Hand-over after the customer visit: AC servo motor

The customer builds packaging and small assembly machines. He needs an AC servo motor to turn screws, belt pulleys and reducers in short, quick indexing moves. With our other accounts we expect 60,000 a year. It is a middle-priced product: cost matters, but not ahead of accuracy.

**Rating**
- 750 W: 2.4 N m continuous at 3000 rpm, 8.4 N m peak. Top speed 6000 rpm, at less torque.
- Air at 40 °C, on a machine plate that sheds heat at about 0.8 K/W.
- Rotor inertia at most 1.5 kg cm².
- Absolute position, 22 bits a turn. Turns are still counted when the supply is off.

**Amplifier (exists)**
- 109 V and 4.8 A rated, 17 A peak, three-phase.
- It provides 5 V, a backup battery, overload protection, braking and safe stop.

**Machine side (fixed)**
- 80 mm square flange, pilot 70 h7 and 3 mm high, four M6 cap screws on a 90 mm circle, put in from behind.
- Shaft 19 h6, usable for 36 mm up to a shoulder that hubs are pushed against. Its tip is 40 mm in front of the mounting face. Key 6 x 6 x 25, M5 thread in the end.
- 392 N across the shaft at its tip, 147 N along it either way.

**Plugs (exist), both on one side**
- Power: four 1 mm pins at 3.2 mm pitch, four M2 screws at 11.7 x 20 mm.
- Signal: nine 0.5 mm pins at 2 mm pitch, four M2 screws at 10 x 15.2 mm.

**Limits**
- At most 125 mm behind the mounting face and 3.2 kg.
- Nothing outside the 80 mm square except on the plug side, and there at most 55 mm from the axis without plugs.
- IP65 with plugs on, the shaft opening excepted.
- Any metal of the housing is earthed through the power plug.
- Our service desk must be able to exchange the position sensor without soldering on the motor.

## Design

**What the numbers ask for**

At 3000 rpm, 2.4 N m is 2.4 x 314 = 754 W. The amplifier gives 4.8 A, so I need 0.5 N m per ampere, and this must nearly hold to 17 A, where 8.4 N m is due. That makes saturation at peak as important as heat at rated load.

The pulley load sets the bearings. With the front bearing's middle 46 mm behind the shaft's tip and the rear one 73.5 mm further back, 392 N at the tip gives 392 x 119.5 / 73.5 = 637 N in front and 245 N behind.

**Filling an 80 mm square**

The M6 cap screws go in from behind, so the corners must stay open along the whole motor. The body is therefore a square with four corner channels. Their walls stay 6.1 mm or more from the screw axes, and a 10 mm head passes.

The usual housing is an aluminium frame round the core. With a 3 mm wall the core could be 74 mm across. I mould the body over the wound stator instead, and the core grows to 77.4 mm under a 1.3 mm skin. The frame would cost 1.7 mm of the 10.2 mm slot depth on each side, about a fifth of the copper. Resin conducts worse, so I take a mineral-filled BMC of 0.9 W/m K. If all 51 W of loss left through the four flats, the skin would take 51 x 0.0013 / (0.9 x 0.009) = 8 K. An unfilled thermoset at a third of that conductivity would triple it.

Two A380 die castings close the ends, and four M4 x 85 tie bolts clamp the body between them. The bolts run inside the body's outline and bite 8.5 mm into the flange.

**Torque from 47 mm of iron**

The rotor is 43 mm across in a 44 mm bore, a gap of 0.5 mm. The stack is 134 sheets of 0.35 mm, 46.9 mm. The shear stress in the gap is 2.4 / (2π x 0.02175² x 0.0469) = 17 kPa rated and 60 kPa at peak. A 49 mm rotor could be shorter, but inertia rises with the fourth power of the radius. Core and magnets would go from 0.9 to about 1.2 kg cm², and the shaft, rings and bearings add 0.4: over the limit.

I choose ten poles and twelve teeth with one coil each. Eight poles would lower the winding factor from 0.93 to 0.87. Ten poles against twelve teeth cog every 6 degrees, so I split the magnets into two rows offset by 3 degrees, half that period.

Each coil has 34 turns of 0.95 mm wire, 24 mm² in half a slot of 45 mm², or 53%. A needle working through a 2.8 mm slot mouth needs a free lane and can't reach this. So the core is a chain of teeth, hinged at the rim: opened for winding, then closed round a mandrel and welded at one seam. Four coils of 0.10 ohm make a phase, and copper loss is 3 x 4.8² x 0.4 = 28 W cold, about 38 W hot. Iron adds some 13 W.

The twenty N48SH magnets sit between small ribs on the rotor sheets, under a 0.3 mm glass-fibre band. At 6000 rpm each pulls with 0.0053 x 0.0193 x 628² = 40 N. Ten in a row load the band to 404 / 2π / (23.1 x 0.3) = 9 MPa.

**Holding the rotor**

Hubs need a shoulder behind the 19 mm shaft. A 20 mm bearing would leave a step of 0.5 mm; a 6005 on a 25 mm journal leaves 3 mm. The shaft is C45. At the foot of the 19 mm part, 392 N x 36 mm gives 21 MPa. Counting the keyway's inner end as a 15.5 mm round gives 32 MPa.

The front bearing locates the rotor. It is bonded in the flange, and a bevelled circlip wedges it on its shoulder. Outward thrust goes from the shaft's collar into the inner ring. Inward thrust relies on the journal's press fit alone, ground to 25.006 to 25.012 mm. I estimate 350 N of hold against 147 N. The rear 6002 slides in its seat, and a wave washer preloads it with about 50 N.

A 0.5 mm gap needs good centring. The body's spigots are turned from the bare teeth of the bore, and each casting has its bearing seat and register turned in one chucking. A dowel at each joint sets the angle.

**Reading 22 bits behind a warm motor**

A magnet on the shaft's end under one chip would be shorter and cheaper, but such a chip's noise is far coarser than a 22-bit step. I use a reflective glass disc with 512 lines, 9 bits, and a chip that adds 14 bits within each line. The chip stands 1.8 mm over the disc and allows 1.3 to 2.3 mm. A ring magnet turns with the disc, for a battery-fed counter on the board to count its turns.

The disc's hub sits on a 1:10 cone with an M3 screw. An M4 screw in the hub's own thread pushes it off again. Three screws free the board, and its lead unplugs. The six wires lie in a loop, so the cover lifts off with the socket still connected.

**Wiring and earth**

A ring-shaped board on the bobbins joins the 24 coil ends, and the power pins are soldered straight into it. A copper strap, 2.2 x 0.6 mm and 0.9 mm² beside its holes, leads from the earth pin to the core and to a post screwed to the rear bracket. The bracket's bolt seats stay unpainted, so the tie bolts earth the flange.

**Making and assembling 60,000 a year**

This volume pays for casting dies, moulds and progressive stamping dies. The press frees one piece a stroke, so stator and rotor sheets have separate dies; the disc of steel from the stator's bore is wasted. Bearings, magnets, screws, O-rings, disc and chips are bought.

The stator is wound, wired, tested and moulded. The rotor is built on its shaft, banded, and balanced with putty in two rings. The front bearing is bonded in the flange, both are warmed, and the rotor slides in. Then the stator is lowered over it on a guide, against the magnets' pull. The bracket, tie bolts, earth screw, encoder and cover follow from the rear. The angle between disc and poles is measured and stored before the cover goes on, and again after any encoder exchange.

**Check against the brief**

- 2.4 N m at 3000 rpm: to be tested. I estimate 2.58 N m at 4.8 A before losses, and 110 °C in the winding. The PBT bobbins allow 130 °C, so they set the limit, not the wire.
- 8.4 N m peak: to be tested, and tight. I estimate 8.46 N m at 17 A. If it falls short, the stack must grow.
- 6000 rpm: the band holds, at 9 MPa against several hundred for glass-fibre tape. The induced voltage doubles, so the amplifier must weaken the field; to be tested.
- Amplifier's 109 V: about 100 V induced at rated load and speed, to be tested. The winding's own drop comes on top and must be worked out.
- Inertia: met, about 1.3 kg cm² by calculation, of 1.5 allowed.
- 22 bits absolute: met by layout, 23 bits read. Accuracy to be tested.
- Turns counted with the supply off: missed. The counter's sensors and circuit must follow 6000 rpm on the battery alone; they have to be worked out and aren't in the model. Only 0.7 mm lies between magnet and board, so the sensors must read through the board.
- Flange, shaft and plug interfaces: met. Pilot 70 h7 x 3 mm, four 6.6 mm holes on 90 mm; shaft 19 h6 over 36 mm, tip at 40 mm, key 6 x 6 x 25, M5; pins and M2 screws at the plugs' spacings.
- 392 N: met for the shaft's strength. Peak torque adds 11.5 MPa of shear at the keyway's end. With a notch factor of 2.5 on both stresses that makes √(80² + 3 x 29²) = 94 MPa, against about 250 MPa for C45 in rotating bending. On radial load alone, with a 10 kN rating, the front bearing lasts about 21,000 h at 3000 rpm; thrust shortens this. With 147 N outward and the washer's 50 N, the load counts as 0.56 x 637 + 1.9 x 197 = 731 N, for about 14,000 h.
- 147 N: met outward, 197 N with preload against about 2.9 kN, half the 6005's static rating; inward to be tested on the press fit.
- Length: met, 112 of 125 mm. Plug side: met, 48.8 of 55 mm. The rest stays within the 80 mm square.
- Mass: met, 2.8 of 3.2 kg.
- IP65: to be tested. Each O-ring is squeezed from 1.5 to 1.15 mm, the cover's gasket from 1 to 0.65 mm. The shaft opening has only the bearing's own seals.
- Housing earth: met by layout, resistance to be tested.
- Encoder exchange without soldering on the motor: met, but a new disc must be centred and bonded on the turning shaft again.
- Cost: not costed.

The winding has no temperature sensor. The amplifier's overload protection must guard it, and a motor on a poorer plate than the brief's runs hotter than that protection knows. That could burn someone or start a fire, so the encoder's board carries a temperature switch set to 80 °C. It turns off the board's transceiver, and without a position the amplifier can't drive on. The transceiver and its link to the switch aren't in the model yet.

At rated load on the brief's plate I estimate 75 °C at the board and 92 °C at the bracket, 35 and 52 K over the air. In air of 20 °C the switch then acts with the bracket at 20 + 60 x 52 / 35 = 109 °C. The winding, 18 K hotter, is at 127 °C, just under the bobbins' 130 °C. In air of 0 °C it would reach 80 x 52 / 35 + 18 = 137 °C; below about 14 °C the switch comes too late for the bobbins. Their PBT must therefore give way to a hotter-running plastic such as glass-filled PPS, and the FR4 of the connection board on them, good for about 130 °C too, to a laminate such as polyimide. Before release the stop must be tested on a poorer plate, in cold air too, where it comes latest. In air of 40 °C the board runs only 5 K below the switch's 80 °C, so it must also be tested that rated load on the brief's plate doesn't trip it.

The switch doesn't make the motor safe to touch. At 92 °C the bracket burns a hand in rated running, so the motor needs a hot-surface label, which isn't in the model.

design.py (build123d, millimetres) builds the pieces and their assembly, and ends with product, the parts list, where each made piece names the folder of its shop programs. Its other words: bodies: what moves as one, the first standing still; joins: how the copies of a body hold; joints: a tree, each at 0 in the pose drawn; flexible: thin and springy; cables: drawn only; order: each copy with the way it comes from, and how far; show: about six seconds of the product at work; stands: false if it is held, hung or bolted down; mounted: what a wall, door or bench holds; in_place: wound, tied or threaded where it sits; yearly: how many are made in a year; spec: the ratings, loads, sizes and flows of such a product; drives: what moves each axis; tools: tool points with their payload; tolerances: datums, sizes and fits that matter, by piece. Part 1 of 2:

FILE: design.py
"""AC servo motor, 750 W, 3000 rpm, 80 mm flange, keyed shaft, 22-bit absolute encoder.

Motor frame: Z is the shaft's axis and runs rearward from the mounting face; +Y is the socket side.
"""
import math
from functools import cache

from build123d import *


# Outline that flange, body and bracket share
HALF = 40  # half of the square
FLAT = 25.5  # half width of a side between two corner channels
COVE = 4.5  # radius in a channel
LIP = 0.6  # radius at a channel's edges
FLARE = 0.2  # the body's channels open by this much, for draft
TIE_AT = (22, 36.5)  # tie bolts, repeated each quarter turn
DOWEL_AT = (15, -36.2)  # clocks the castings on the body
DOWEL_D, DOWEL_L, DOWEL_SUNK = 3, 8, 5
DOWEL_DRILL, DOWEL_DRILLED = 2.8, 5.6
DOWEL_SLOT = (3.8, 3.2, 3.6)  # in the body: radial length, width, depth; it clocks and leaves centring to the register
REGISTER_D, REGISTER_DEEP = 68, 4.5  # centres the body in both castings
ORING_CORD, ORING_SEAT_D, ORING_SEAT_DEEP = 1.5, 72, 1.15
LEAD_IN, ROOT = 0.4, 0.3  # chamfer that leads a fit in; radius in a turned shoulder
M4_CLEAR, M3_CLEAR, M25_CLEAR = 4.5, 3.4, 3

# Stations along the axis
SHAFT_TIP = -40
EAR_END = 8
BODY_START, BODY_END = 11, 79.5
BRACKET_END = 88.2
MOTOR_END = 112
STATION_BAND = 0.05  # either way, on the faces that set the encoder's gap and the wave washer's room

# Die castings
STOCK = 0.4  # left on faces that are machined
CAST_DRAFT, CORE_DRAFT = 1.75, 3
RIBS, RIB_W = 6, 3

# Front flange: the mounting face of an 80 mm servo, pilot 70 h7, 4 x M6 on a 90 circle
FLANGE_R, FLANGE_CHAMFER = 7, 0.5
TIE_COUNTERSINK = 5
PILOT_D, PILOT_H = 70, 3
BOLT_CIRCLE, BOLT_HOLE = 90, 6.6
SHAFT_HOLE = 26
MOUTH_BREAK, MOUTH_DEEP = 0.4, 0.8  # cast countersinks leave this chamfer on the bolt holes and the shaft's hole
FLANGE_FLOOR = 3
FRONT_HUB_D, FRONT_HUB_END = 54.5, 15.3
LIGHTENING, TIE_CORE_D = [(-20.7, 35.3, 4.6), (16, 36.2, 3.4)], 3.1  # cores (X, Y, diameter) in the thick corners
RELIEF_D, RELIEF_DEEP = 40, 0.6  # frees the inner ring

# Bearings as bore, outside, width, inner ring's outside
FRONT_BEARING = (25, 47, 12, 32)  # 6005 with C3 clearance, as both its rings sit tight
REAR_BEARING = (15, 32, 9, 20.4)  # 6002
REAR_BEARING_Z = 75
# The front bearing locates the rotor: it is bonded in its seat, and a bevelled circlip wedges it on the shoulder without play
CIRCLIP_T, CIRCLIP_D, CIRCLIP_BEVEL, CIRCLIP_BEVEL_FROM = 1.75, 49.5, 15, 23.2  # thickness, outside as seated, bevel's angle and inner radius
CIRCLIP_GROOVE, CIRCLIP_UNDERCUT = 50.6, 0.3  # the clip may spread to this diameter, and so takes up 0.15 of end play
CIRCLIP_B, CIRCLIP_LUG, CIRCLIP_GAP, CIRCLIP_EYE = 4.4, 6.4, 7.3, 2.5
BEARING_BOND = 0.02  # on diameter, for the retaining compound
WAVE_OD, WAVE_ID, WAVE_T, WAVE_HIGH = 31.6, 26.4, 0.4, 1.6  # 3.0 high when free: 50 N of preload
WAVE_Z = REAR_BEARING_Z + REAR_BEARING[2]

# Rear bracket
TIE_SEAT, TIE_SEAT_FROM = 86.5, (16.8, 31.6)  # sunk seat of a tie bolt, left unpainted for the flange's earth, and its inner corner
BRACKET_FLOOR = 85.5
REAR_HUB_D, REAR_HUB_START = 39, 74.5
REAR_HOLE = 13
HOLDER_PILOT_D, HOLDER_PILOT_H = 20, 1.5
SCREW_BOSS_D, SCREW_BOSS_START = 6, 82.5

TEETH = 12
SHEET, SHEETS = 0.35, 134
STACK_START = 22.2
STACK = SHEET * SHEETS
STACK_END = STACK_START + STACK
CORE_HALF, CORE_FLAT, CORE_COVE = 38.7, 24, 6.5
CORE_NOTCH_R = 3.7  # clears a tie bolt
CORE_HOLE_AT, CORE_HOLE_D = (-16, 36), 2  # pilots of the die and of the winding fixture
HINGE_WEB, HINGE_HOLE, HINGE_CUT = 0.5, 1, 0.02  # strip that bends, relief hole behind it, and the lanced cut from there to the slot
SEAM_ANGLE, SEAM_GROOVE = 90, 2.4  # this cut runs right through, into a groove that takes the weld
LOCK_D, LOCK_H, LOCK_AT = 1.5, 0.15, 28  # half-sheared pegs lock each sheet in the next as the die stacks them
STATOR_BORE = 44
TOOTH_W, SLOT_MOUTH, SLOT_R = 6.4, 2.8, 0.2
SHOE_BACK, YOKE_FACE = 23.45, 33.65  # from the axis, along a tooth
TENON, TENON_AT, TENON_PLAY = (1.2, 2.6, 2.5), 34.3, 0.05  # holds a bobbin on its tooth: slot's width and length, depth
PAPER_T, LINER_T, LINER_LAP, LINER_PLAY = 0.18, 0.2, 2, 0.05  # slot paper and the room it takes; it runs unbroken through the stack and laps over both bobbins
BARREL_TOP, BARREL_R = 1.5, 1.4
COIL_IN, COIL_OUT = SHOE_BACK + LINER_T, YOKE_FACE - LINER_T
TURNS, WIRE_D = 34, 0.95  # layers of 9, 9, 8, 6 and 2 turns: 0.10 ohm a coil, 53% of the slot in copper
BUILD_IN, BUILD_OUT, BUILD_FULL_AT = 2.65, 4.6, 30.9  # depth of the winding at its two cheeks, and where it is reached
CHEEK_T, CHEEK_R, CHEEK_DRAFT, CHEEK_BORE = 0.9, 2, 0.6, 44.5
CHEEK_IN, CHEEK_OUT = (5, 4.7), (8.3, 7.1)  # half width, height over the stack
FOOT_HALF, FOOT_OUT = 2.5, 36.3  # carries the tenon
TERMINAL_HALF, TERMINAL_TOP, TERMINAL_NOTCH = 5.5, 4, 3.2  # block that holds the coil's pins
COIL_PIN_AT, COIL_PIN_L, COIL_PIN_SUNK = (3.5, 35), 7.7, 3
PIN_D, PIN_POINT = 1, 0.2  # coil and power pins

# Connection board and earth
BOARD_T, RING_T = 1.6, 1.2
RING_Z = STACK_END + CHEEK_OUT[1]
RING_OD, RING_ID = 73, 48
RING_TAB_W, RING_TAB_OUT = 14.8, 41.5  # takes the power pins
PIN_DRILL, STUD_DRILL = 1.3, 2.5
STRAP_T, STRAP_W, STRAP_KNEE = 0.6, 2.2, (-4.8, 37.9)  # 1.3 mm2 of copper from the earth pin to core and frame
STRAP_Z = RING_Z + RING_T
POST_AT, POST_D, POST_END = (0, 30.5), 5, 85.2
POST_L = POST_END - STRAP_Z - STRAP_T
POST_STUB_D, POST_STUB_L, POST_TAPPED, POST_DRILLED = 2.3, 2.2, 5, 5.9
POST_KNURL = (0.6, 4.4)  # from, to: holds it against the screw's torque in the resin
POST_SEAT_D = 6
CORE_PIN_AT, CORE_PIN_D, CORE_PIN_FREE_D, CORE_PIN_DRILL = (-2.2, 36.6), 1.5, 1.75, 1.9
CORE_PIN_L, CORE_PIN_SUNK = 14, 4.8

# Moulded stator body
SPIGOT_PLAY, SPIGOT_H = 0.04, 4.3
FRONT_ROOM_D, FRONT_ROOM_END = 56.4, 15.7  # clears the flange's hub
REAR_ROOM_D, REAR_ROOM_START = 53, 79.2
GATE_MARK = 0.1  # stands proud on the bobbins and the socket, and the body's resin closes round it
POWER_AT = (-11.9, 43.5, 69.9)  # middle of the power socket's face
POWER_PAD, POWER_PAD_EDGE = (19.1, 27.2), 0.3
PRY_NOTCH = (2.4, 2, 1.1, 0.5)  # X, width, length, depth

# Power socket, for a four-pole plug of the JN4 pattern
POWER_PLATE = (16.4, 24.6, 2)
POWER_INSERTS = (11.7, 20)
POWER_RECESS = (11.6, 17, 0.4)  # seat of the plug's gasket
SHROUD, SHROUD_WALL, SHROUD_LEAD = (6.8, 14.8, 5.3), 0.8, 0.3
SHROUD_ROOT = SHROUD_WALL / 2  # radius at its foot, inside and outside
POWER_PITCH, POWER_PIN_UP, POWER_PIN_DOWN, POWER_PIN_TAIL, POWER_PIN_R = 3.2, 4.8, 3.6, 8.3, 1.5
INSERT_D, INSERT_L, INSERT_HOLE_DEEP, INSERT_BOSS_D = 3, 3, 3.8, 4.6

# Shaft: 19 h6 with a DIN 6885 key and an M5 end thread
SHAFT_D, SHAFT_SHOULDER = 19, -4
KEY_W, KEY_L, KEY_DEEP, KEY_FROM_TIP = 6, 25, 3.5, 5
KEY_Z = SHAFT_TIP + KEY_FROM_TIP + KEY_L / 2
KEY_ANGLE = -28
KEYWAY_W = KEY_W - 0.02  # P9: the key is a tight fit
END_TAPPED, END_DRILLED = 20, 23
COLLAR_D, CORE_SEAT_D, REAR_COLLAR_D = 30, 24, 19
STUB_D, STUB_START, STUB_END, STUB_TAPER = 9, WAVE_Z + 0.5, 91.8, 0.1  # a 1:10 cone centres and locks the disc's hub
STUB_TAPPED, STUB_DRILLED = 8, 9.5
ROTOR_KEY_W, ROTOR_KEY_DEEP = 4, 1.5  # two, opposite each other for balance
JOURNAL_GRIP, RING_GRIP, SLIP = 0.008, 0.04, 0.03  # on diameter
JOURNAL_BAND = [-0.002, 0.004]  # front journal, within k6: its grip alone holds the rotor against inward thrust
RING_BAND, ROTOR_BORE_BAND = [-0.005, 0.01], [-0.02, 0.04]  # bores of the balance rings and the rotor's sheets

# Rotor: 10 poles in two offset rows
POLES, SKEW = 10, 3
FACET = 17.7  # from the axis to a magnet's seat
MAGNET_W, MAGNET_T, MAGNET_EDGE, MAGNET_L = 10.4, 3.5, 1.8, 23.1  # 0.35 shorter than its half of the stack
RIB_H, MAGNET_PLAY = 0.7, 0.05
ROTOR_D = 43
ROTOR_LOCK_R, ROTOR_LOCK_ANGLE = 15, 27
BALANCE_D, BALANCE_T = 41, 3
BALANCE_HOLES, BALANCE_CIRCLE, BALANCE_HOLE = 16, 34.2, 4  # putty in them corrects up to 6 g mm a ring; the rotor is balanced with a half key
COLLAR_END = STACK_START - BALANCE_T
CORE_SEAT_END = STACK_END + BALANCE_T + 0.5

HUB_D, HUB_START = 12, 85.8
HUB_FLANGE_D, HUB_FLANGE_T = 20, 1.2
DISC_D, DISC_BORE, DISC_T, DISC_Z = 34, 13, 1, 94.5  # 1.8 under the detector, which allows 0.5 either way
DISC_FLOAT = 0.2  # on its seat: the disc is centred on its track to 0.003 while it turns on the shaft, then its UV adhesive is cured
HUB_FLOOR, HUB_SCREW_Z, HUB_WELL_D = STUB_END + 0.5, 94.8, 6.2
HUB_JACK = 4  # an M4 screw in the hub's hole lifts it off the cone
COUNTER = (13, 8, 2)  # ring magnet: outside, bore, height
TRACK_AT = (-14.5, 0)  # where the light meets the disc
DETECTOR = (5, 5, 0.9)
HOLDER_D, HOLDER_WALL, HOLDER_H = 46.6, 1.5, 10
HOLDER_SCREW_R, HOLDER_POST_D = 22.5, 6.8
SLEEVE_D, SLEEVE_BORE, SLEEVE_GRIP, SLEEVE_LAND = 4, 2.8, 0.06, 2.9  # steel sleeves in the posts bear the screws' force
HOLDER_PEG_AT, PEG_D, PEG_L = (16, 0), 2, 1.5
BOARD_PEG_R, BOARD_PEG_D, BOARD_PEG_HOLE, BOARD_PEG_ANGLES = 22.55, 1.2, 1.3, (60, 300)  # they locate the board; the detector allows 0.4 either way
ENCODER_BOARD_D, ENCODER_BOARD_Z = 53, BRACKET_END + HOLDER_H
HEADER_AT, HEADER, PLUG = (8.5, 16.5), (8, 3.5, 4.7), (7, 2.2, 5.4)  # six ways at 1 mm pitch
TEMPERATURE_SWITCH_AT, TEMPERATURE_SWITCH = (0, -16), (1.6, 1.6, 0.6)  # on the board's rear face
LEAD_D, LEAD_BEND, LEAD_LOOP_Y = 0.6, 2.2, -4

# Encoder cover
COVER_L = MOTOR_END - BRACKET_END
COVER_REACH, COVER_ARM, COVER_SQUARE, COVER_FLAT = 39.8, 15.6, 30.8, 25.4
ARM_COVE, COVER_EDGE = 3, 0.85
COVER_WALL, COVER_DRAFT = 2, 0.75
ROOM_ROOT, ROOM_CORNER = COVER_WALL / 2, 1.5  # radii inside: between wall and end, and between two walls
COVER_SCREW_AT = (-22, 36)  # repeated each quarter turn
COVER_PEGS, COVER_PEG_D = [(33, 17.4), (-37, -17.6)], 2.4  # unlike, so that it goes on one way only
LUG_T = 4.5
ROOF_FROM, ROOF_TO = 5.4, 7.8  # the roof over each tie bolt
GASKET_T, GASKET_GAP, GASKET_W = 1, 0.65, 3.1  # self-adhesive foam, squeezed 35%
ENCODER_PAD_FROM, ENCODER_PAD_R = -1.5, 4
ENCODER_AT, ENCODER_TURN = (12, 42, 100.7), -7.5  # middle of the socket's seat
PAD_RIM, PAD_RIM_GAP = (19, 24.8, 0.8), 7.2
SLIDE_SEAM, SLIDE_STEP = -8.3, 0.1  # the mould's slide leaves a step beside the pad
WINDOW, WINDOW_OFF = (12, 18), 1

# Encoder socket, for a nine-pole plug with four M2 screws
ENCODER_PLATE, ENCODER_PLATE_R = (17.2, 23, 1), 4
ENCODER_INSERTS = (10, 15.2)
ENCODER_TOP, ENCODER_FLOOR, ENCODER_SPIGOT = 5, -0.5, 3
ENCODER_MOUTH, ENCODER_MOUTH_OFF, ENCODER_MOUTH_WALL = (8, 10.4), 0.6, 0.9
LATCH, LATCH_SEAM = (5, 2.5, 0.5), 0.3
SIGNAL_PIN_D, SIGNAL_PIN_L, SIGNAL_PIN_POINT, SIGNAL_PIN_TOP, SIGNAL_PITCH = 0.5, 8.5, 0.1, 3, 2
SIGNAL_TAIL_D, SIGNAL_CUP = 0.9, (0.6, 1.25)  # solder cup: bore, depth
SIGNAL_COLLAR = (1.3, 3.5, 4)  # moulded into the socket's floor: diameter, from, to
SIGNAL_PINS = [(-0.5, SIGNAL_PITCH * k) for k in range(-2, 3)] + [(1.7, SIGNAL_PITCH * k) for k in range(-2, 2)]

# Screws as thread, length, head diameter, head height, captive spring washer
TIE_BOLT = (4, 85, 7, 2.6, 1)
COVER_SCREW = (3, 12, 5.5, 2, 0.7)
M3_SCREW = (3, 8, 5.5, 2, 0.7)
BOARD_SCREW = (2.5, 16, 4.5, 1.7, 0.6)

ON_BASE = (Align.CENTER, Align.CENTER, Align.MIN)
HANGING = (Align.CENTER, Align.CENTER, Align.MAX)
TOOTH_PLACES = [Rot(0, 0, 360 * (k + 0.5) / TEETH - 90) for k in range(TEETH)]  # each turns +Y onto a tooth
TURNED_OVER = Rot(0, 180, 0)
QUARTERS = [Rot(0, 0, 90 * k) for k in range(4)]
POWER_PLACE = Plane(POWER_AT, x_dir=(0, 0, 1), z_dir=(0, 1, 0)).location
ENCODER_PLACE = Plane(ENCODER_AT, x_dir=(0, 0, 1), z_dir=(0, 1, 0)).location * Rot(0, 0, ENCODER_TURN)
POWER_PINS = [POWER_PITCH * (1.5 - k) for k in range(4)]  # earth, U, V, W


def slope(degrees):
    return math.tan(math.radians(degrees))


def turned(corner, degrees):
    """A corner (x, y, radius if any) turned about the axis."""
    x, y, a = corner[0], corner[1], math.radians(degrees)
    return (x * math.cos(a) - y * math.sin(a), x * math.sin(a) + y * math.cos(a), *corner[2:])


def around(corners, count=4):
    return [turned(corner, 360 * k / count) for k in range(count) for corner in corners]


def grid(size):
    return [(sx * size[0] / 2, sy * size[1] / 2) for sx in (-1, 1) for sy in (-1, 1)]


def outline(corners):
    """A face through corners (x, y) or (x, y, radius)."""
    if sum(a[0] * b[1] - a[1] * b[0] for a, b in zip(corners, [*corners[1:], corners[0]])) < 0:
        corners = corners[::-1]
    with BuildSketch() as sketch:
        with BuildLine():
            FilletPolyline(*[c[:2] for c in corners], radius=[c[2] if len(c) > 2 else 0 for c in corners], close=True)
        make_face()
    return sketch.face()


def rectangle(x0, x1, y0, y1, radius=0):
    return outline([(x0, y0, radius), (x1, y0, radius), (x1, y1, radius), (x0, y1, radius)])


def centred(size, radius=0, x=0):
    return rectangle(x - size[0] / 2, x + size[0] / 2, -size[1] / 2, size[1] / 2, radius)


def drafted(face, z0, z1, angle):
    """The face raised or sunk from z0 to z1, narrowing by the draft angle."""
    way = (0, 0, math.copysign(1, z1 - z0))
    with BuildPart() as prism:
        extrude(Pos(0, 0, z0) * face, amount=abs(z1 - z0), dir=way)
        if angle:
            draft(prism.faces().filter_by(Plane.XY, reverse=True), Plane((0, 0, z0), z_dir=way), angle)
    return prism.part


def revolved(corners):
    """A round body from its half section, corners (r, z) or (r, z, radius)."""
    with BuildPart() as body:
        revolve(Plane.XZ * outline(corners), Axis.Z)
    return body.part


def blind_hole(d, depth, drill, drilled):
    """A reamed or tapped hole down from z = 0, over its deeper pilot hole with a 140 degree point."""
    return revolved([(0, 0), (d / 2, 0), (d / 2, -depth), (drill / 2, -depth), (drill / 2, -drilled), (0, -drilled - drill / 2 / slope(70))])


def cross(flare=0, inset=0):
    """The square with its four corner channels."""
    half, flat = HALF - inset, FLAT - inset
    return outline(around([(half, flat, LIP), (flat + flare, flat + flare, COVE + inset), (flat, half, LIP)]))


def register(face, way):
    """Half section of an end face with O-ring seat and register, from outside in; way points into the casting."""
    r, seat = REGISTER_D / 2, face + way * ORING_SEAT_DEEP
    return [(ORING_SEAT_D / 2, face), (ORING_SEAT_D / 2, seat, ROOT), (r + LEAD_IN, seat), (r, seat + way * LEAD_IN),
            (r, face + way * REGISTER_DEEP, ROOT), (r - 0.7, face + way * REGISTER_DEEP)]


def cast_hole(d, mouth, tip, nose=0):
    return revolved([(0, mouth), (d / 2, mouth), (d / 2 - slope(CORE_DRAFT + 0.5) * abs(tip - mouth), tip, nose), (0, tip)])


def cast_mouth(d, face, way):
    """A 90 degree countersink for a hole that is cut to d later; way points into the casting."""
    r, start, end = d / 2 + MOUTH_BREAK, face - way * STOCK, face + way * MOUTH_DEEP
    return revolved([(0, start), (r + STOCK, start), (r - MOUTH_DEEP, end), (0, end)])


def cored_pocket(face, floor, hub_d, hub_end):
    """The ring-shaped pocket between a casting's hub and its rim, with the ribs left standing."""
    way = math.copysign(1, floor - face)
    mouth, step, lean = face - way, face + way * (ORING_SEAT_DEEP - STOCK), slope(CORE_DRAFT)
    rim, crest = REGISTER_D / 2 - STOCK, face + way * (REGISTER_DEEP + 0.3)
    with BuildPart() as pocket:
        add(revolved([(hub_d / 2 + lean * abs(mouth - hub_end), mouth), (ORING_SEAT_D / 2 - STOCK, mouth),
                      (ORING_SEAT_D / 2 - STOCK - 0.15, step), (rim, step), (rim - lean * abs(floor - step), floor, 0.8),
                      (hub_d / 2 + lean * abs(floor - hub_end), floor, 0.8)]))
        with PolarLocations(0, RIBS):
            add(drafted(rectangle(hub_d / 2 - 1, rim + 1, -RIB_W / 2, RIB_W / 2), floor + way * 0.1, crest, CORE_DRAFT), mode=Mode.SUBTRACT)
        flanks = pocket.faces().filter_by(GeomType.PLANE).filter_by(Plane.XY, reverse=True)
        fillet([edge for edge in flanks.edges() if abs(edge.center().Z - crest) > 0.01], 0.6)
    return pocket.part


# ---------------------------------------------------------------- Front flange

FRONT_SEAT_R = (FRONT_BEARING[1] + BEARING_BOND) / 2
FLANGE_PILOT = [(PILOT_D / 2 - LEAD_IN, -PILOT_H), (PILOT_D / 2, LEAD_IN - PILOT_H), (PILOT_D / 2, 0, ROOT)]
FLANGE_BORE = [(FRONT_SEAT_R + LEAD_IN, FRONT_HUB_END), (FRONT_SEAT_R, FRONT_HUB_END - LEAD_IN), (FRONT_SEAT_R, 0, ROOT),
               (RELIEF_D / 2, 0), (RELIEF_D / 2, -RELIEF_DEEP, ROOT), (SHAFT_HOLE / 2, -RELIEF_DEEP), (SHAFT_HOLE / 2, -PILOT_H - 0.5)]


def circlip_bevel(r):
    """The point (r, z) on the cone that the circlip and its groove share."""
    return r, FRONT_BEARING[2] + CIRCLIP_T - (r - CIRCLIP_BEVEL_FROM) * slope(CIRCLIP_BEVEL)


GROOVE_START = FRONT_BEARING[2] - CIRCLIP_UNDERCUT


@cache
def flange_casting():
    """As cast; the die parts at the back of the ears."""
    hub_top, lean = FRONT_HUB_END, slope(CORE_DRAFT)
    with BuildPart() as casting:
        add(drafted(centred((2 * HALF, 2 * HALF), FLANGE_R), EAR_END, -STOCK, CAST_DRAFT))
        chamfer(casting.faces().sort_by(Axis.Z)[0].edges(), FLANGE_CHAMFER + STOCK)
        add(drafted(cross(), EAR_END, BODY_START + STOCK, CAST_DRAFT))
        add(revolved([(0, -PILOT_H), (PILOT_D / 2 + STOCK - 0.1, -PILOT_H), (PILOT_D / 2 + STOCK + 0.1, -STOCK, 0.6), (PILOT_D / 2 + 2, -STOCK), (PILOT_D / 2 + 2, 0), (0, 0)]))
        add(revolved([(0, EAR_END), (FRONT_HUB_D / 2 + lean * (hub_top - EAR_END), EAR_END), (FRONT_HUB_D / 2, hub_top), (0, hub_top)]))
        add(cored_pocket(BODY_START, FLANGE_FLOOR, FRONT_HUB_D, hub_top), mode=Mode.SUBTRACT)
        mouth, hole = FRONT_SEAT_R - 0.3, SHAFT_HOLE / 2 - STOCK
        add(revolved([(0, hub_top), (mouth, hub_top), (mouth - 0.65, STOCK, 0.8), (hole, STOCK), (hole - 0.25, -PILOT_H), (0, -PILOT_H)]), mode=Mode.SUBTRACT)
        add(cast_mouth(SHAFT_HOLE, -PILOT_H, 1), mode=Mode.SUBTRACT)
        with PolarLocations(BOLT_CIRCLE / 2, 4, 45):
            add([cast_hole(BOLT_HOLE - 0.6, EAR_END, -STOCK), cast_mouth(BOLT_HOLE, 0, 1), cast_mouth(BOLT_HOLE, EAR_END, -1)], mode=Mode.SUBTRACT)
        for x, y, d in around(LIGHTENING):
            add(Pos(x, y) * cast_hole(d, BODY_START + STOCK, FLANGE_FLOOR + 0.5, 0.6), mode=Mode.SUBTRACT)
        with Locations(*around([TIE_AT])):
            add([cast_hole(TIE_CORE_D, face, BODY_START / 2) for face in (BODY_START + STOCK, -STOCK)], mode=Mode.SUBTRACT)
            add(revolved([(0, -STOCK), (TIE_COUNTERSINK / 2 + STOCK, -STOCK), (0, TIE_COUNTERSINK / 2)]), mode=Mode.SUBTRACT)
    return casting.part


@cache
def make_front_flange():
    far, rear = 1.5 * HALF, register(BODY_START, -1)
    with BuildPart() as flange:
        add(flange_casting())
        add(revolved([*FLANGE_PILOT, (far, 0), (far, -PILOT_H)]), mode=Mode.SUBTRACT)
        add(revolved([(far, BODY_START), *rear, (rear[-1][0], BODY_START + 1), (far, BODY_START + 1)]), mode=Mode.SUBTRACT)
        add(revolved([(0, FRONT_HUB_END), *FLANGE_BORE, (0, FLANGE_BORE[-1][1])]), mode=Mode.SUBTRACT)
        add(revolved([(CIRCLIP_BEVEL_FROM, GROOVE_START), (CIRCLIP_GROOVE / 2, GROOVE_START), circlip_bevel(CIRCLIP_GROOVE / 2), circlip_bevel(CIRCLIP_BEVEL_FROM)]), mode=Mode.SUBTRACT)
        with PolarLocations(BOLT_CIRCLE / 2, 4, 45):
            Hole(BOLT_HOLE / 2)
        with Locations(*around([TIE_AT])):
            Hole(TIE_BOLT[0] / 2)
        with Locations((*DOWEL_AT, BODY_START)):
            add(blind_hole(DOWEL_D, DOWEL_SUNK, DOWEL_DRILL, DOWEL_DRILLED), mode=Mode.SUBTRACT)
    return flange.part


# ---------------------------------------------------------------- Rear bracket

REAR_SEAT_R, REAR_SEAT_BAND = REAR_BEARING[1] / 2 + 0.005, [-0.01, 0.006]  # 32 H6: the outer ring slides
PILOT_END = BRACKET_END + HOLDER_PILOT_H
BRACKET_BORE = [(REAR_SEAT_R + LEAD_IN, REAR_HUB_START), (REAR_SEAT_R, REAR_HUB_START + LEAD_IN), (REAR_SEAT_R, WAVE_Z + WAVE_HIGH, ROOT),
                (REAR_HOLE / 2, WAVE_Z + WAVE_HIGH), (REAR_HOLE / 2, PILOT_END + 0.5)]
BRACKET_PILOT = [(HOLDER_PILOT_D / 2 - LEAD_IN, PILOT_END), (HOLDER_PILOT_D / 2, PILOT_END - LEAD_IN), (HOLDER_PILOT_D / 2, BRACKET_END, ROOT)]
HOLDER_SCREWS = around([(HOLDER_SCREW_R, 0)], 3)


@cache
def bracket_casting():
    """As cast; the die parts at the front face."""
    front, back, top = BODY_END - STOCK, BRACKET_END + STOCK, PILOT_END
    pilot, mouth, hole = HOLDER_PILOT_D / 2 + STOCK, REAR_SEAT_R - 0.3, REAR_HOLE / 2 - STOCK
    with BuildPart() as casting:
        add(drafted(cross(), front, back, CAST_DRAFT))
        add(revolved([(0, REAR_HUB_START), (REAR_HUB_D / 2, REAR_HUB_START), (REAR_HUB_D / 2 + slope(CORE_DRAFT) * (BODY_END - REAR_HUB_START), BODY_END), (0, BODY_END)]))
        add(revolved([(0, back), (pilot + 0.15, back), (pilot, top), (0, top)]))
        add(cored_pocket(BODY_END, BRACKET_FLOOR, REAR_HUB_D, REAR_HUB_START), mode=Mode.SUBTRACT)
        for x, y in HOLDER_SCREWS:
            add(drafted(rectangle(x - SCREW_BOSS_D / 2, x + SCREW_BOSS_D / 2, y - SCREW_BOSS_D / 2, y + SCREW_BOSS_D / 2, 2.9), BRACKET_FLOOR + 1, SCREW_BOSS_START, CORE_DRAFT))
        with Locations((*POST_AT, POST_END - STOCK)):
            Cone(POST_SEAT_D / 2 - 0.4, POST_SEAT_D / 2 - 0.2, 2, align=ON_BASE)
        add(revolved([(0, REAR_HUB_START), (mouth, REAR_HUB_START), (mouth - 0.55, WAVE_Z + WAVE_HIGH - STOCK, 0.8),
                      (hole, WAVE_Z + WAVE_HIGH - STOCK), (hole - 0.35, top), (0, top)]), mode=Mode.SUBTRACT)
        with Locations(*QUARTERS):
            add(drafted(rectangle(TIE_SEAT_FROM[0], FLAT + 4, TIE_SEAT_FROM[1], HALF + 5, 3), back, TIE_SEAT, 5), mode=Mode.SUBTRACT)
        for at, d in [(HOLDER_PEG_AT, PEG_D), *[(peg, COVER_PEG_D) for peg in COVER_PEGS]]:
            with Locations((*at, back)):
                Cone(d / 2 + 0.05, d / 2 + 0.3, PEG_L + STOCK + 0.2, align=HANGING, mode=Mode.SUBTRACT)
    return casting.part


@cache
def make_rear_bracket():
    far, front = 1.5 * HALF, register(BODY_END, 1)
    with BuildPart() as bracket:
        add(bracket_casting())
        add(revolved([(far, BODY_END), *front, (front[-1][0], BODY_END - 1), (far, BODY_END - 1)]), mode=Mode.SUBTRACT)
        add(revolved([(0, REAR_HUB_START), *BRACKET_BORE, (0, BRACKET_BORE[-1][1])]), mode=Mode.SUBTRACT)
        add(revolved([*BRACKET_PILOT, (far, BRACKET_END), (far, PILOT_END)]), mode=Mode.SUBTRACT)
        with Locations((*POST_AT, POST_END)):
            Cylinder(POST_SEAT_D / 2, 2, align=HANGING, mode=Mode.SUBTRACT)  # bare face for the earth post
            Hole(M3_CLEAR / 2)
        with Locations(Plane.XY.offset(BRACKET_END)):
            with Locations(*around([TIE_AT])):
                Hole(M4_CLEAR / 2)
            with Locations(*around([COVER_SCREW_AT])):
                Hole(COVER_SCREW[0] / 2)
            with Locations(*HOLDER_SCREWS):
                Hole(BOARD_SCREW[0] / 2)
        with Locations(Pos(*DOWEL_AT, BODY_END) * Rot(180, 0, 0)):
            add(blind_hole(DOWEL_D, DOWEL_SUNK, DOWEL_DRILL, DOWEL_DRILLED), mode=Mode.SUBTRACT)
    return bracket.part


# ---------------------------------------------------------------- Stator

NOTCH_X, NOTCH_Y = TIE_AT[0] - CORE_NOTCH_R, TIE_AT[1] - CORE_NOTCH_R
CORE_OUTLINE = around([(CORE_HALF, CORE_FLAT, 0.5), (CORE_FLAT, CORE_FLAT, CORE_COVE), (CORE_FLAT, NOTCH_Y, 0.5),
                       (NOTCH_X, NOTCH_Y, CORE_NOTCH_R), (NOTCH_X, CORE_HALF, 0.5)])


def on_tooth(points):
    """Points given on a tooth along +Y, on each of the twelve."""
    return [turned(point, 360 * (k + 0.5) / TEETH - 90) for k in range(TEETH) for point in points]


HALF_PITCH = 180 / TEETH
SLOT_DEPTH = YOKE_FACE / math.cos(math.radians(HALF_PITCH))


def slot_corners():
    """One slot, about +Y; its mouth runs on into the bore."""
    neck = (SHOE_BACK - SLOT_MOUTH / 2 * math.sin(math.radians(HALF_PITCH))) / math.cos(math.radians(HALF_PITCH))
    side = [(SLOT_MOUTH / 2, STATOR_BORE / 2 - 1, SLOT_R), (SLOT_MOUTH / 2, neck, SLOT_R),
            turned((-TOOTH_W / 2, SHOE_BACK, SLOT_R), -HALF_PITCH), turned((-TOOTH_W / 2, YOKE_FACE, SLOT_R), -HALF_PITCH)]
    return [*side, (0, SLOT_DEPTH), *[(-x, y, r) for x, y, r in side[::-1]]]


def hinge_radius(angle):
    """How far out on a slot's middle line the relief hole lies: one web inside the core's flat, or inside a tie bolt's notch."""
    inset, a = HINGE_WEB + HINGE_HOLE / 2, angle % 90
    if a < 45:
        return (CORE_HALF - inset) / math.cos(math.radians(a))
    along, across = turned(TIE_AT, -a)
    return along - math.sqrt((CORE_NOTCH_R + inset) ** 2 - across ** 2)


SLOT_ANGLES = [360 * k // TEETH for k in range(TEETH)]
HINGES = [turned((hinge_radius(angle), 0), angle) for angle in SLOT_ANGLES if angle != SEAM_ANGLE]
SEAM_AT = turned((CORE_HALF, 0), SEAM_ANGLE)
YOKE_CUTS = [(angle, 0.05 + (CORE_HALF - SEAM_GROOVE / 2 if angle == SEAM_ANGLE else hinge_radius(angle) - HINGE_HOLE / 2)) for angle in SLOT_ANGLES]  # angle, and radius at which it ends


@cache
def stator_face():
    with BuildSketch() as sheet:
        add(outline(CORE_OUTLINE))
        Circle(STATOR_BORE / 2, mode=Mode.SUBTRACT)
        with PolarLocations(0, TEETH):
            add(outline(slot_corners()), mode=Mode.SUBTRACT)
    return sheet.face()


@cache
def make_stator_lamination():
    with BuildPart() as lamination:
        with BuildSketch():
            add(stator_face())
            with Locations(*around([CORE_HOLE_AT])):
                Circle(CORE_HOLE_D / 2, mode=Mode.SUBTRACT)
            with Locations(CORE_PIN_AT):
                Circle(CORE_PIN_D / 2, mode=Mode.SUBTRACT)
            with PolarLocations(TENON_AT, TEETH, HALF_PITCH):
                Rectangle(TENON[1], TENON[0], mode=Mode.SUBTRACT)
            with Locations(*HINGES):
                Circle(HINGE_HOLE / 2, mode=Mode.SUBTRACT)
            with Locations(SEAM_AT):
                Circle(SEAM_GROOVE / 2, mode=Mode.SUBTRACT)
            for angle, end in YOKE_CUTS:
                add(Rot(0, 0, angle) * rectangle(YOKE_FACE, end, -HINGE_CUT / 2, HINGE_CUT / 2), mode=Mode.SUBTRACT)
        extrude(amount=SHEET)
        with Locations(*on_tooth([(0, LOCK_AT)])):
            Cylinder(LOCK_D / 2, SHEET + LOCK_H, align=ON_BASE)
            Cylinder(LOCK_D / 2, LOCK_H, align=ON_BASE, mode=Mode.SUBTRACT)
    return lamination.part


def across_tooth(y):
    """The plane square to a tooth at y from the axis; its own y runs along the stack."""
    return Plane.XZ.offset(-y)


def winding(build):
    """Outline at a depth over the tooth and its bobbins, z = 0 on the stack's rear face."""
    half, top = TOOTH_W / 2 + build, BARREL_TOP + build
    return rectangle(-half, half, -STACK - top, top, BARREL_R + build)


def barrel(build):
    with BuildPart() as core:
        extrude(across_tooth(YOKE_FACE) * winding(build), amount=YOKE_FACE - SHOE_BACK)
    return core.part


@cache
def cheeks():
    """A bobbin's two walls; the inner one is hollowed, and lies on the mandrel of the body's mould."""
    with BuildPart() as walls:
        for (half, high), y0, y1 in ((CHEEK_IN, STATOR_BORE / 2 - 1, SHOE_BACK), (CHEEK_OUT, YOKE_FACE, YOKE_FACE + CHEEK_T)):
            add(drafted(rectangle(-half, half, y0, y1), 0, high, CHEEK_DRAFT))
            fillet(walls.faces().sort_by(Axis.Z)[-1].edges().filter_by(Axis.Y), CHEEK_R)
        Cone(CHEEK_BORE / 2, CHEEK_BORE / 2 + slope(CHEEK_DRAFT) * CHEEK_OUT[1], CHEEK_OUT[1], align=ON_BASE, mode=Mode.SUBTRACT)
    return walls.part


COIL_PINS = [(side * COIL_PIN_AT[0], COIL_PIN_AT[1]) for side in (1, -1)]  # start and finish of a coil


@cache
def make_front_bobbin():
    """Caps one end of a tooth, z = 0 on the stack's face; the slot paper laps over its rounded edges."""
    half = TOOTH_W / 2
    with BuildPart() as bobbin:
        extrude(across_tooth(YOKE_FACE + CHEEK_T / 2) * outline([(-half, 0), (half, 0), (half, BARREL_TOP, BARREL_R), (-half, BARREL_TOP, BARREL_R)]), amount=YOKE_FACE - SHOE_BACK + CHEEK_T)
        add(cheeks())
        extrude(rectangle(-FOOT_HALF, FOOT_HALF, YOKE_FACE + CHEEK_T / 2, FOOT_OUT), amount=BARREL_TOP)
        with Locations((0, TENON_AT)):
            add(drafted(centred([size - 2 * TENON_PLAY for size in TENON[:2]]), 0, -TENON[2], 1))
        chamfer(bobbin.faces().sort_by(Axis.Z)[0].edges(), 0.2)
        with Locations((0, LOCK_AT)):
            Cylinder(LOCK_D / 2 + 0.2, 2 * LOCK_H, align=ON_BASE, mode=Mode.SUBTRACT)  # clears the last sheet's peg
    return bobbin.part


@cache
def make_rear_bobbin():
    """The same with a block that is moulded round the coil's two pins."""
    with BuildPart() as bobbin:
        add(make_front_bobbin())
        add(drafted(rectangle(-TERMINAL_HALF, TERMINAL_HALF, YOKE_FACE + CHEEK_T / 2, FOOT_OUT), 0, TERMINAL_TOP, CHEEK_DRAFT))
        with Locations(*[(x, y, TERMINAL_TOP) for x, y in COIL_PINS]):
            add(drafted(centred((TERMINAL_NOTCH + 0.1, 4)), CHEEK_OUT[1] - TERMINAL_TOP, 0, 1), mode=Mode.SUBTRACT)  # notch for the wire's end
            Cylinder(PIN_D / 2, COIL_PIN_SUNK, align=HANGING, mode=Mode.SUBTRACT)
    return bobbin.part


def half_slot(x, inset, radius=0):
    """From x to the slot's middle line, and from shoe to yoke."""
    middle = lambda y: y * slope(HALF_PITCH) - (LINER_PLAY + inset) / math.cos(math.radians(HALF_PITCH))
    inner, outer = SHOE_BACK + inset, YOKE_FACE - inset
    return outline([(x, inner, radius), (middle(inner), inner), (middle(outer), outer), (x, outer, radius)])


@cache
def make_slot_liner():
    """Wraps one side of a coil; its flap is folded over the winding and parts it from the next phase. The flap's overlap is drawn as one wall"""
    edge, air = TOOTH_W / 2 - BARREL_R, LINER_T - PAPER_T
    with BuildPart() as room:
        extrude(half_slot(0, LINER_T), amount=2 * STACK, both=True)
        add(barrel(LINER_T), mode=Mode.SUBTRACT)
    with BuildPart() as liner:
        extrude([Plane.XY.offset(z) * half_slot(edge, air) for z in (air, -STACK - LINER_LAP)], amount=LINER_LAP - air, dir=(0, 0, 1))
        add(barrel(air), mode=Mode.SUBTRACT)
        extrude(Plane.XY.offset(air) * half_slot(TOOTH_W / 2 + air, air, SLOT_R), amount=-STACK - 2 * air)
        add(room.part, mode=Mode.SUBTRACT)
    return liner.part


def coil_body(inner=COIL_IN, outer=COIL_OUT):
    with BuildPart() as coil:
        loft([across_tooth(y) * winding(LINER_T + build) for y, build in ((inner, BUILD_IN), (COIL_IN + 0.1, BUILD_IN), (BUILD_FULL_AT, BUILD_OUT), (outer, BUILD_OUT))], ruled=True)
        with BuildSketch(Plane.XY.offset(TERMINAL_TOP)):  # each end passes its notch and is wrapped round its pin
            with Locations(*[(x, y - 1) for x, y in COIL_PINS]):
                SlotCenterToCenter(2, PIN_D + 2 * WIRE_D, rotation=90)
        extrude(amount=WIRE_D)
    return coil.part


@cache
def make_coil():
    with BuildPart() as coil:  # the turns and the resin between them drawn as one body
        add(coil_body())
        add(barrel(LINER_T), mode=Mode.SUBTRACT)
        with Locations(*[(x, y, TERMINAL_TOP) for x, y in COIL_PINS]):
            Cylinder(PIN_D / 2, 2, align=ON_BASE, mode=Mode.SUBTRACT)
    return coil.part


def wire_pin(d, length, point):
    with BuildPart() as pin:
        Cylinder(d / 2, length, align=ON_BASE)
        chamfer(pin.edges().filter_by(GeomType.CIRCLE), point)
    return pin.part


@cache
def make_coil_pin():
    return wire_pin(PIN_D, COIL_PIN_L, PIN_POINT)


RING_COIL_PINS = on_tooth(COIL_PINS)
RING_POWER_PINS = [(POWER_AT[0] + y, POWER_AT[1] - POWER_PIN_DOWN) for y in POWER_PINS]


@cache
def ring_face():
    with BuildSketch() as ring:
        Circle(RING_OD / 2)
        add(rectangle(POWER_AT[0] - RING_TAB_W / 2, POWER_AT[0] + RING_TAB_W / 2, RING_ID / 2 + 2, RING_TAB_OUT, 1))
        add(rectangle(POWER_AT[0], CORE_PIN_AT[0] + 2, RING_ID / 2 + 2, CORE_PIN_AT[1] + 2, 1))
        Circle(RING_ID / 2, mode=Mode.SUBTRACT)
    return ring.face()


@cache
def make_connection_board():
    with BuildPart() as board:
        extrude(ring_face(), amount=RING_T)
        with Locations(*RING_COIL_PINS, *RING_POWER_PINS):
            Hole(PIN_DRILL / 2)
        with Locations(POST_AT):
            Hole(STUD_DRILL / 2)
        with Locations(CORE_PIN_AT):
            Hole(CORE_PIN_DRILL / 2)
    return board.part


STRAP_PATH = [RING_POWER_PINS[0], STRAP_KNEE, CORE_PIN_AT, POST_AT]
STRAP_EYES = [(RING_POWER_PINS[0], PIN_D + 0.1, 2.6), (CORE_PIN_AT, CORE_PIN_DRILL, 3.4), (POST_AT, STUD_DRILL, 5.6)]  # place, hole, outside


@cache
def strap_face():
    with BuildSketch() as strap:
        for a, b in zip(STRAP_PATH, STRAP_PATH[1:]):
            SlotCenterPoint(((a[0] + b[0]) / 2, (a[1] + b[1]) / 2), b, STRAP_W)
        for place, _, outside in STRAP_EYES:
            with Locations(place):
                Circle(outside / 2)
    return strap.face()


@cache
def make_earth_strap():
    """Lies on the board, threaded on the socket's earth pin, the core's pin and the post."""
    with BuildPart() as strap:
        extrude(strap_face(), amount=STRAP_T)
        for place, hole, _ in STRAP_EYES:
            with Locations(place):
                Hole(hole / 2)
    return strap.part


POST_PROFILE = [(0, -POST_STUB_L), (POST_STUB_D / 2 - 0.3, -POST_STUB_L), (POST_STUB_D / 2, 0.3 - POST_STUB_L), (POST_STUB_D / 2, 0),
                (POST_D / 2, 0), (POST_D / 2, POST_L - 0.2), (POST_D / 2 - 0.2, POST_L), (0, POST_L)]


@cache
def make_earth_post():
    with BuildPart() as post:
        add(revolved(POST_PROFILE))
        with Locations((0, 0, POST_L)):
            add(blind_hole(M3_SCREW[0], POST_TAPPED, 2.5, POST_DRILLED), mode=Mode.SUBTRACT)
    return post.part


def core_pin_outside():
    """Squeezed in the core, at its free size where it passes the board."""
    tight, free = CORE_PIN_D / 2, CORE_PIN_FREE_D / 2
    return revolved([(0, 0), (tight - 0.15, 0), (tight, 0.4), (tight, CORE_PIN_SUNK), (free, CORE_PIN_SUNK + 4), (free, CORE_PIN_L - 0.4), (tight - 0.15, CORE_PIN_L), (0, CORE_PIN_L)])


def make_core_pin():
    with BuildPart() as pin:
        add(core_pin_outside())
        Hole(CORE_PIN_D / 2 - 0.3)
        Box(CORE_PIN_D, 0.2, CORE_PIN_L, align=(Align.MIN, Align.CENTER, Align.MIN), mode=Mode.SUBTRACT)
    return pin.part


def shroud(inset):
    """Two corners are cut off, so that the plug goes in one way only."""
    x, y, cut = SHROUD[0] / 2 - inset, SHROUD[1] / 2 - inset, 0.9 - inset / 2
    return outline([(x, y), (-x, y), (-x, cut - y), (cut - x, -y), (x - cut, -y), (x, cut - y)])


POWER_FOOT = CORE_HALF - POWER_AT[1]  # the socket's two front bosses stand on the core
POWER_GATE = (POWER_INSERTS[0] / 2, POWER_INSERTS[1] / 2, POWER_FOOT)


@cache
def power_socket_blank():
    """What the body's resin closes round; z = 0 is the socket's face."""
    with BuildPart() as blank:
        extrude(centred(POWER_PLATE, 0.5), amount=-POWER_PLATE[2])
        with Locations(*[(x, y, -POWER_PLATE[2]) for x, y in grid(POWER_INSERTS)]):
            Cone(INSERT_BOSS_D / 2 - 0.1, INSERT_BOSS_D / 2 - 0.05, -POWER_FOOT - POWER_PLATE[2], align=HANGING)
    return blank.part


@cache
def make_power_socket():
    x, y, floor, cut = POWER_RECESS[0] / 2, POWER_RECESS[1] / 2, -POWER_RECESS[2], 2.6
    with BuildPart() as socket:
        add(power_socket_blank())
        extrude(outline([(sx * u, sy * v) for sx, sy in ((1, 1), (-1, 1), (-1, -1), (1, -1)) for u, v in [(x, y - cut), (x - cut, y)][::sx * sy]]), amount=floor, mode=Mode.SUBTRACT)
        add(drafted(shroud(0), floor, SHROUD[2], 0.6))
        add(drafted(shroud(SHROUD_WALL), SHROUD[2], floor, 0.6), mode=Mode.SUBTRACT)
        chamfer(socket.faces().sort_by(Axis.Z)[-1].inner_wires()[0].edges(), SHROUD_LEAD)
        well, seat = socket.faces().filter_by(Plane.XY).filter_by_position(Axis.Z, floor - 0.01, floor + 0.01).sort_by(lambda face: len(face.inner_wires()))
        fillet([*well.edges(), *seat.inner_wires()[0].edges()], SHROUD_ROOT)
        with Locations(*[(SHROUD[0] / 2 - SHROUD_WALL, side * POWER_PITCH, floor) for side in (-1, 1)]):
            Box(1, 0.8, 3, align=ON_BASE)  # ribs that guide the plug
        with Locations(*grid(POWER_INSERTS)):
            Cylinder(INSERT_D / 2, INSERT_HOLE_DEEP, align=HANGING, mode=Mode.SUBTRACT)
        with Locations(*[(0, y) for y in POWER_PINS]):
            Hole(PIN_D / 2)
    return socket.part


@cache
def make_power_pin():
    with BuildPart() as pin:
        with BuildLine(Plane.XZ) as path:
            FilletPolyline((0, POWER_PIN_UP), (0, -POWER_PIN_DOWN), (POWER_PIN_TAIL, -POWER_PIN_DOWN), radius=POWER_PIN_R)
        with BuildSketch(Plane.XY.offset(POWER_PIN_UP)):
            Circle(PIN_D / 2)
        sweep(path=path.wire())
        chamfer(pin.faces().filter_by(GeomType.PLANE).edges(), PIN_POINT)
    return pin.part


def make_insert():
    with BuildPart() as insert:
        Cylinder(INSERT_D / 2, INSERT_L, align=HANGING)
        Hole(1)
    return insert.part

@cache
def wound_stator():
    """Core, bobbins, coils, board and socket as they stand in the body's mould."""
    with BuildPart() as pole:
        add(coil_body(SHOE_BACK - CHEEK_T / 2, YOKE_FACE + CHEEK_T / 2))
        for place, half, top in ((Pos(), TERMINAL_HALF, TERMINAL_TOP), (Pos(0, 0, -STACK) * TURNED_OVER, FOOT_HALF, BARREL_TOP)):
            add(place * cheeks())
            add(place * drafted(rectangle(-half, half, YOKE_FACE + CHEEK_T / 2, FOOT_OUT + GATE_MARK), 0, top, 0))
        with Locations(*[(x, y, TERMINAL_TOP - COIL_PIN_SUNK) for x, y in COIL_PINS]):
            Cylinder(PIN_D / 2, COIL_PIN_L, align=ON_BASE)
        extrude(rectangle(-4, 4, BUILD_FULL_AT - 1.6, YOKE_FACE + CHEEK_T / 3), amount=CHEEK_OUT[1])  # the film of resin between coil and board is left out
    with BuildPart() as stator:
        with BuildSketch(Plane.XY.offset(STACK_START - LINER_LAP)):  # the slots are full of paper and wire
            RegularPolygon(YOKE_FACE + CHEEK_T / 3, TEETH, major_radius=False)
            RegularPolygon(SHOE_BACK - CHEEK_T / 3, TEETH, major_radius=False, mode=Mode.SUBTRACT)
        extrude(amount=STACK + 2 * LINER_LAP)
        extrude(Plane.XY.offset(STACK_START) * stator_face(), amount=STACK)
        add([place * Pos(0, 0, STACK_END) * pole.part for place in TOOTH_PLACES])
        extrude(Plane.XY.offset(RING_Z) * ring_face(), amount=RING_T)
        extrude(Plane.XY.offset(STRAP_Z) * strap_face(), amount=STRAP_T)
        with Locations((*POST_AT, STRAP_Z + STRAP_T)):
            Cylinder(POST_D / 2, POST_L, align=ON_BASE)
            Cylinder(POST_STUB_D / 2, POST_STUB_L, align=HANGING)
        with Locations((*CORE_PIN_AT, STACK_END - CORE_PIN_SUNK)):
            add(core_pin_outside())
        add([POWER_PLACE * power_socket_blank(), *[POWER_PLACE * Pos(0, y) * make_power_pin() for y in POWER_PINS]])
        with Locations(POWER_PLACE * Pos(POWER_GATE)):
            Cylinder(1, GATE_MARK, align=HANGING)
    return stator.part


def spigot(face, way):
    """Half section of a turned end of the body, from the spigot's tip out; way points out of the body."""
    r, tip = (REGISTER_D - SPIGOT_PLAY) / 2, face + way * SPIGOT_H
    return [(r - LEAD_IN, tip), (r, tip - way * LEAD_IN), (r, face, ROOT)]


BODY_WAIST = STACK_START + STACK / 2  # the two halves of the bore's mandrel meet here


@cache
def body_shape():
    """The body's mould cavity before the wound stator is put in."""
    front, back, r = BODY_START - SPIGOT_H, BODY_END + SPIGOT_H, REGISTER_D / 2 + STOCK
    bore, lean = STATOR_BORE / 2 + 0.05, slope(0.55)
    with BuildPart() as body:
        extrude(Plane.XY.offset(BODY_START - STOCK) * cross(FLARE), amount=BODY_END - BODY_START + 2 * STOCK)
        add(revolved([(0, front), (r - 0.1, front), (r, BODY_START), (r, BODY_END), (r - 0.1, back), (0, back)]))
        add(POWER_PLACE * drafted(centred(POWER_PAD, LIP), HALF - POWER_AT[1] - 1, 0, 1))
        fillet(body.faces().sort_by(Axis.Y)[-1].edges(), POWER_PAD_EDGE)
        add(revolved([(0, front), (FRONT_ROOM_D / 2 + 0.2, front), (FRONT_ROOM_D / 2, FRONT_ROOM_END, 1), (bore + lean * (BODY_WAIST - FRONT_ROOM_END), FRONT_ROOM_END),
                      (bore, BODY_WAIST), (bore + lean * (REAR_ROOM_START - BODY_WAIST), REAR_ROOM_START), (REAR_ROOM_D / 2, REAR_ROOM_START, 0.5),
                      (REAR_ROOM_D / 2 + 0.1, back), (0, back)]), mode=Mode.SUBTRACT)
        with BuildSketch(Plane.XY.offset(BODY_START), Plane.XY.offset(BODY_END)):
            with Locations(DOWEL_AT):
                SlotOverall(*DOWEL_SLOT[:2], rotation=math.degrees(math.atan2(DOWEL_AT[1], DOWEL_AT[0])))
        extrude(amount=DOWEL_SLOT[2], both=True, mode=Mode.SUBTRACT)
        with Locations((PRY_NOTCH[0] + 0.2, HALF, BODY_END)):
            Box(PRY_NOTCH[1], 2 * PRY_NOTCH[3], 2 * PRY_NOTCH[2], mode=Mode.SUBTRACT)
    return body.part


@cache
def body_moulding():
    with BuildPart() as moulding:
        add(body_shape())
        add(wound_stator(), mode=Mode.SUBTRACT)
    return moulding.part


@cache
def make_stator_body():
    far = 1.5 * HALF
    with BuildPart() as body:
        add(body_moulding())
        for face, way in ((BODY_START, -1), (BODY_END, 1)):
            add(revolved([*spigot(face, way), (far, face), (far, face + way * SPIGOT_H)]), mode=Mode.SUBTRACT)
        with Locations(*around([TIE_AT])):
            Hole(M4_CLEAR / 2)
    return body.part


# ---------------------------------------------------------------- Rotor

def shaft_steps():
    """Each round of the shaft as diameter, from, to."""
    ends = [SHAFT_TIP, SHAFT_SHOULDER, FRONT_BEARING[2], COLLAR_END, CORE_SEAT_END, REAR_BEARING_Z, STUB_START]
    sizes = [SHAFT_D, FRONT_BEARING[0] + JOURNAL_GRIP, COLLAR_D, CORE_SEAT_D, REAR_COLLAR_D, REAR_BEARING[0] + JOURNAL_GRIP]
    return list(zip(sizes, ends, ends[1:]))


def cone(z, stock=0):
    """The point (r, z) on the encoder's cone."""
    return (STUB_D - STUB_TAPER * (z - STUB_START)) / 2 + stock, z


def shaft_profile(ground=(), stock=0):
    """Half section: a lead-in on each step's outer end, a radius in each shoulder. stock is left on the ground steps and on the cone."""
    corners, lead = [], 0.5
    for d, z0, z1 in shaft_steps():
        r = d / 2 + stock * ((d, z0, z1) in ground)
        corners += [(r - lead, z0), (r, z0 + lead)] if z0 < COLLAR_END else [(r, z0, ROOT)]
        corners += [(r, z1 - lead), (r - lead, z1)] if z1 >= COLLAR_END else [(r, z1, 0.8 if z1 == SHAFT_SHOULDER else ROOT)]
    return [*corners, (*cone(STUB_START, stock), ROOT), cone(STUB_END - lead, stock), cone(STUB_END, stock - lead)]


ROTOR_KEY_ENDS = (STACK_START - ROTOR_KEY_W / 2, CORE_SEAT_END + ROTOR_KEY_W)  # it runs out toward the rear


@cache
def make_shaft():
    with BuildPart() as shaft:
        add(revolved([(0, SHAFT_TIP), *shaft_profile(), (0, STUB_END)]))
        with BuildSketch(across_tooth(SHAFT_D / 2 - KEY_DEEP)):
            with Locations((0, KEY_Z)):
                SlotOverall(KEY_L, KEYWAY_W, rotation=90)
        extrude(amount=-KEY_W, mode=Mode.SUBTRACT)
        for side in (1, -1):  # keyways of the rotor core
            with BuildSketch(across_tooth(side * (CORE_SEAT_D / 2 - ROTOR_KEY_DEEP))):
                with Locations((0, sum(ROTOR_KEY_ENDS) / 2)):
                    SlotOverall(ROTOR_KEY_ENDS[1] - ROTOR_KEY_ENDS[0], ROTOR_KEY_W, rotation=90)
            extrude(amount=-side * KEY_W, mode=Mode.SUBTRACT)
        for place, d, tapped, core, deep in ((Pos(0, 0, SHAFT_TIP) * Rot(180, 0, 0), 5, END_TAPPED, 4.2, END_DRILLED), (Pos(0, 0, STUB_END), 3, STUB_TAPPED, 2.5, STUB_DRILLED)):
            with Locations(place):
                add(blind_hole(d, tapped, core, deep), mode=Mode.SUBTRACT)
                add(revolved([(0, 0), (d / 2 + 0.5, 0), (0, -(d / 2 + 0.5) / slope(30))]), mode=Mode.SUBTRACT)  # 60 degree centre
    return shaft.part


def make_key():
    with BuildPart() as key:
        with BuildSketch():
            SlotOverall(KEY_L, KEY_W)
        extrude(amount=KEY_W)
        chamfer(key.faces().sort_by(Axis.Z)[0].edges() + key.faces().sort_by(Axis.Z)[-1].edges(), 0.3)
    return key.part


def rotor_corners():
    """Ten seats with a rib between each two. They stand half the skew off the key, so a sheet turned over gives the second row."""
    x = MAGNET_W / 2 + MAGNET_PLAY
    seat = [(x, FACET + RIB_H, 0.2), (x, FACET), (-x, FACET), (-x, FACET + RIB_H, 0.2)]
    return [turned(corner, SKEW / 2) for corner in around(seat, POLES)]


ROTOR_BORE = CORE_SEAT_D + SLIP
ROTOR_LOCKS = around([turned((0, ROTOR_LOCK_R), ROTOR_LOCK_ANGLE)])
ROTOR_HOLES, ROTOR_HOLE_D = [(-x, y) for x, y in ROTOR_LOCKS], LOCK_D + 0.1  # take the pegs of the half that is turned over
TONGUE_W, TONGUE_TIP = ROTOR_KEY_W - 2 * SLIP, CORE_SEAT_D / 2 - ROTOR_KEY_DEEP + 0.2


@cache
def make_rotor_lamination():
    with BuildPart() as lamination:
        with BuildSketch():
            add(outline(rotor_corners()))
            Circle(ROTOR_BORE / 2, mode=Mode.SUBTRACT)
            with PolarLocations(0, 2):
                add(rectangle(-TONGUE_W / 2, TONGUE_W / 2, TONGUE_TIP, ROTOR_BORE / 2 + 1, 0.2))
            with Locations(*ROTOR_HOLES):
                Circle(ROTOR_HOLE_D / 2, mode=Mode.SUBTRACT)
        extrude(amount=SHEET)
        with Locations(*ROTOR_LOCKS):
            Cylinder(LOCK_D / 2, SHEET + LOCK_H, align=ON_BASE)
            Cylinder(LOCK_D / 2, LOCK_H, align=ON_BASE, mode=Mode.SUBTRACT)
    return lamination.part


def make_magnet():
    with BuildPart() as magnet:
        with BuildSketch():
            with BuildLine():
                Polyline((-MAGNET_W / 2, MAGNET_EDGE), (-MAGNET_W / 2, 0), (MAGNET_W / 2, 0), (MAGNET_W / 2, MAGNET_EDGE))
                ThreePointArc((MAGNET_W / 2, MAGNET_EDGE), (0, MAGNET_T), (-MAGNET_W / 2, MAGNET_EDGE))
            make_face()
        extrude(amount=MAGNET_L)
    return magnet.part


def ring(outside, bore, height):
    with BuildPart() as part:
        Cylinder(outside / 2, height, align=ON_BASE)
        Hole(bore / 2)
    return part.part


def make_rotor_band():
    return ring(ROTOR_D, 2 * (FACET + MAGNET_T), STACK)  # the tape runs straight from crown to crown


BALANCE_BORE = CORE_SEAT_D - RING_GRIP
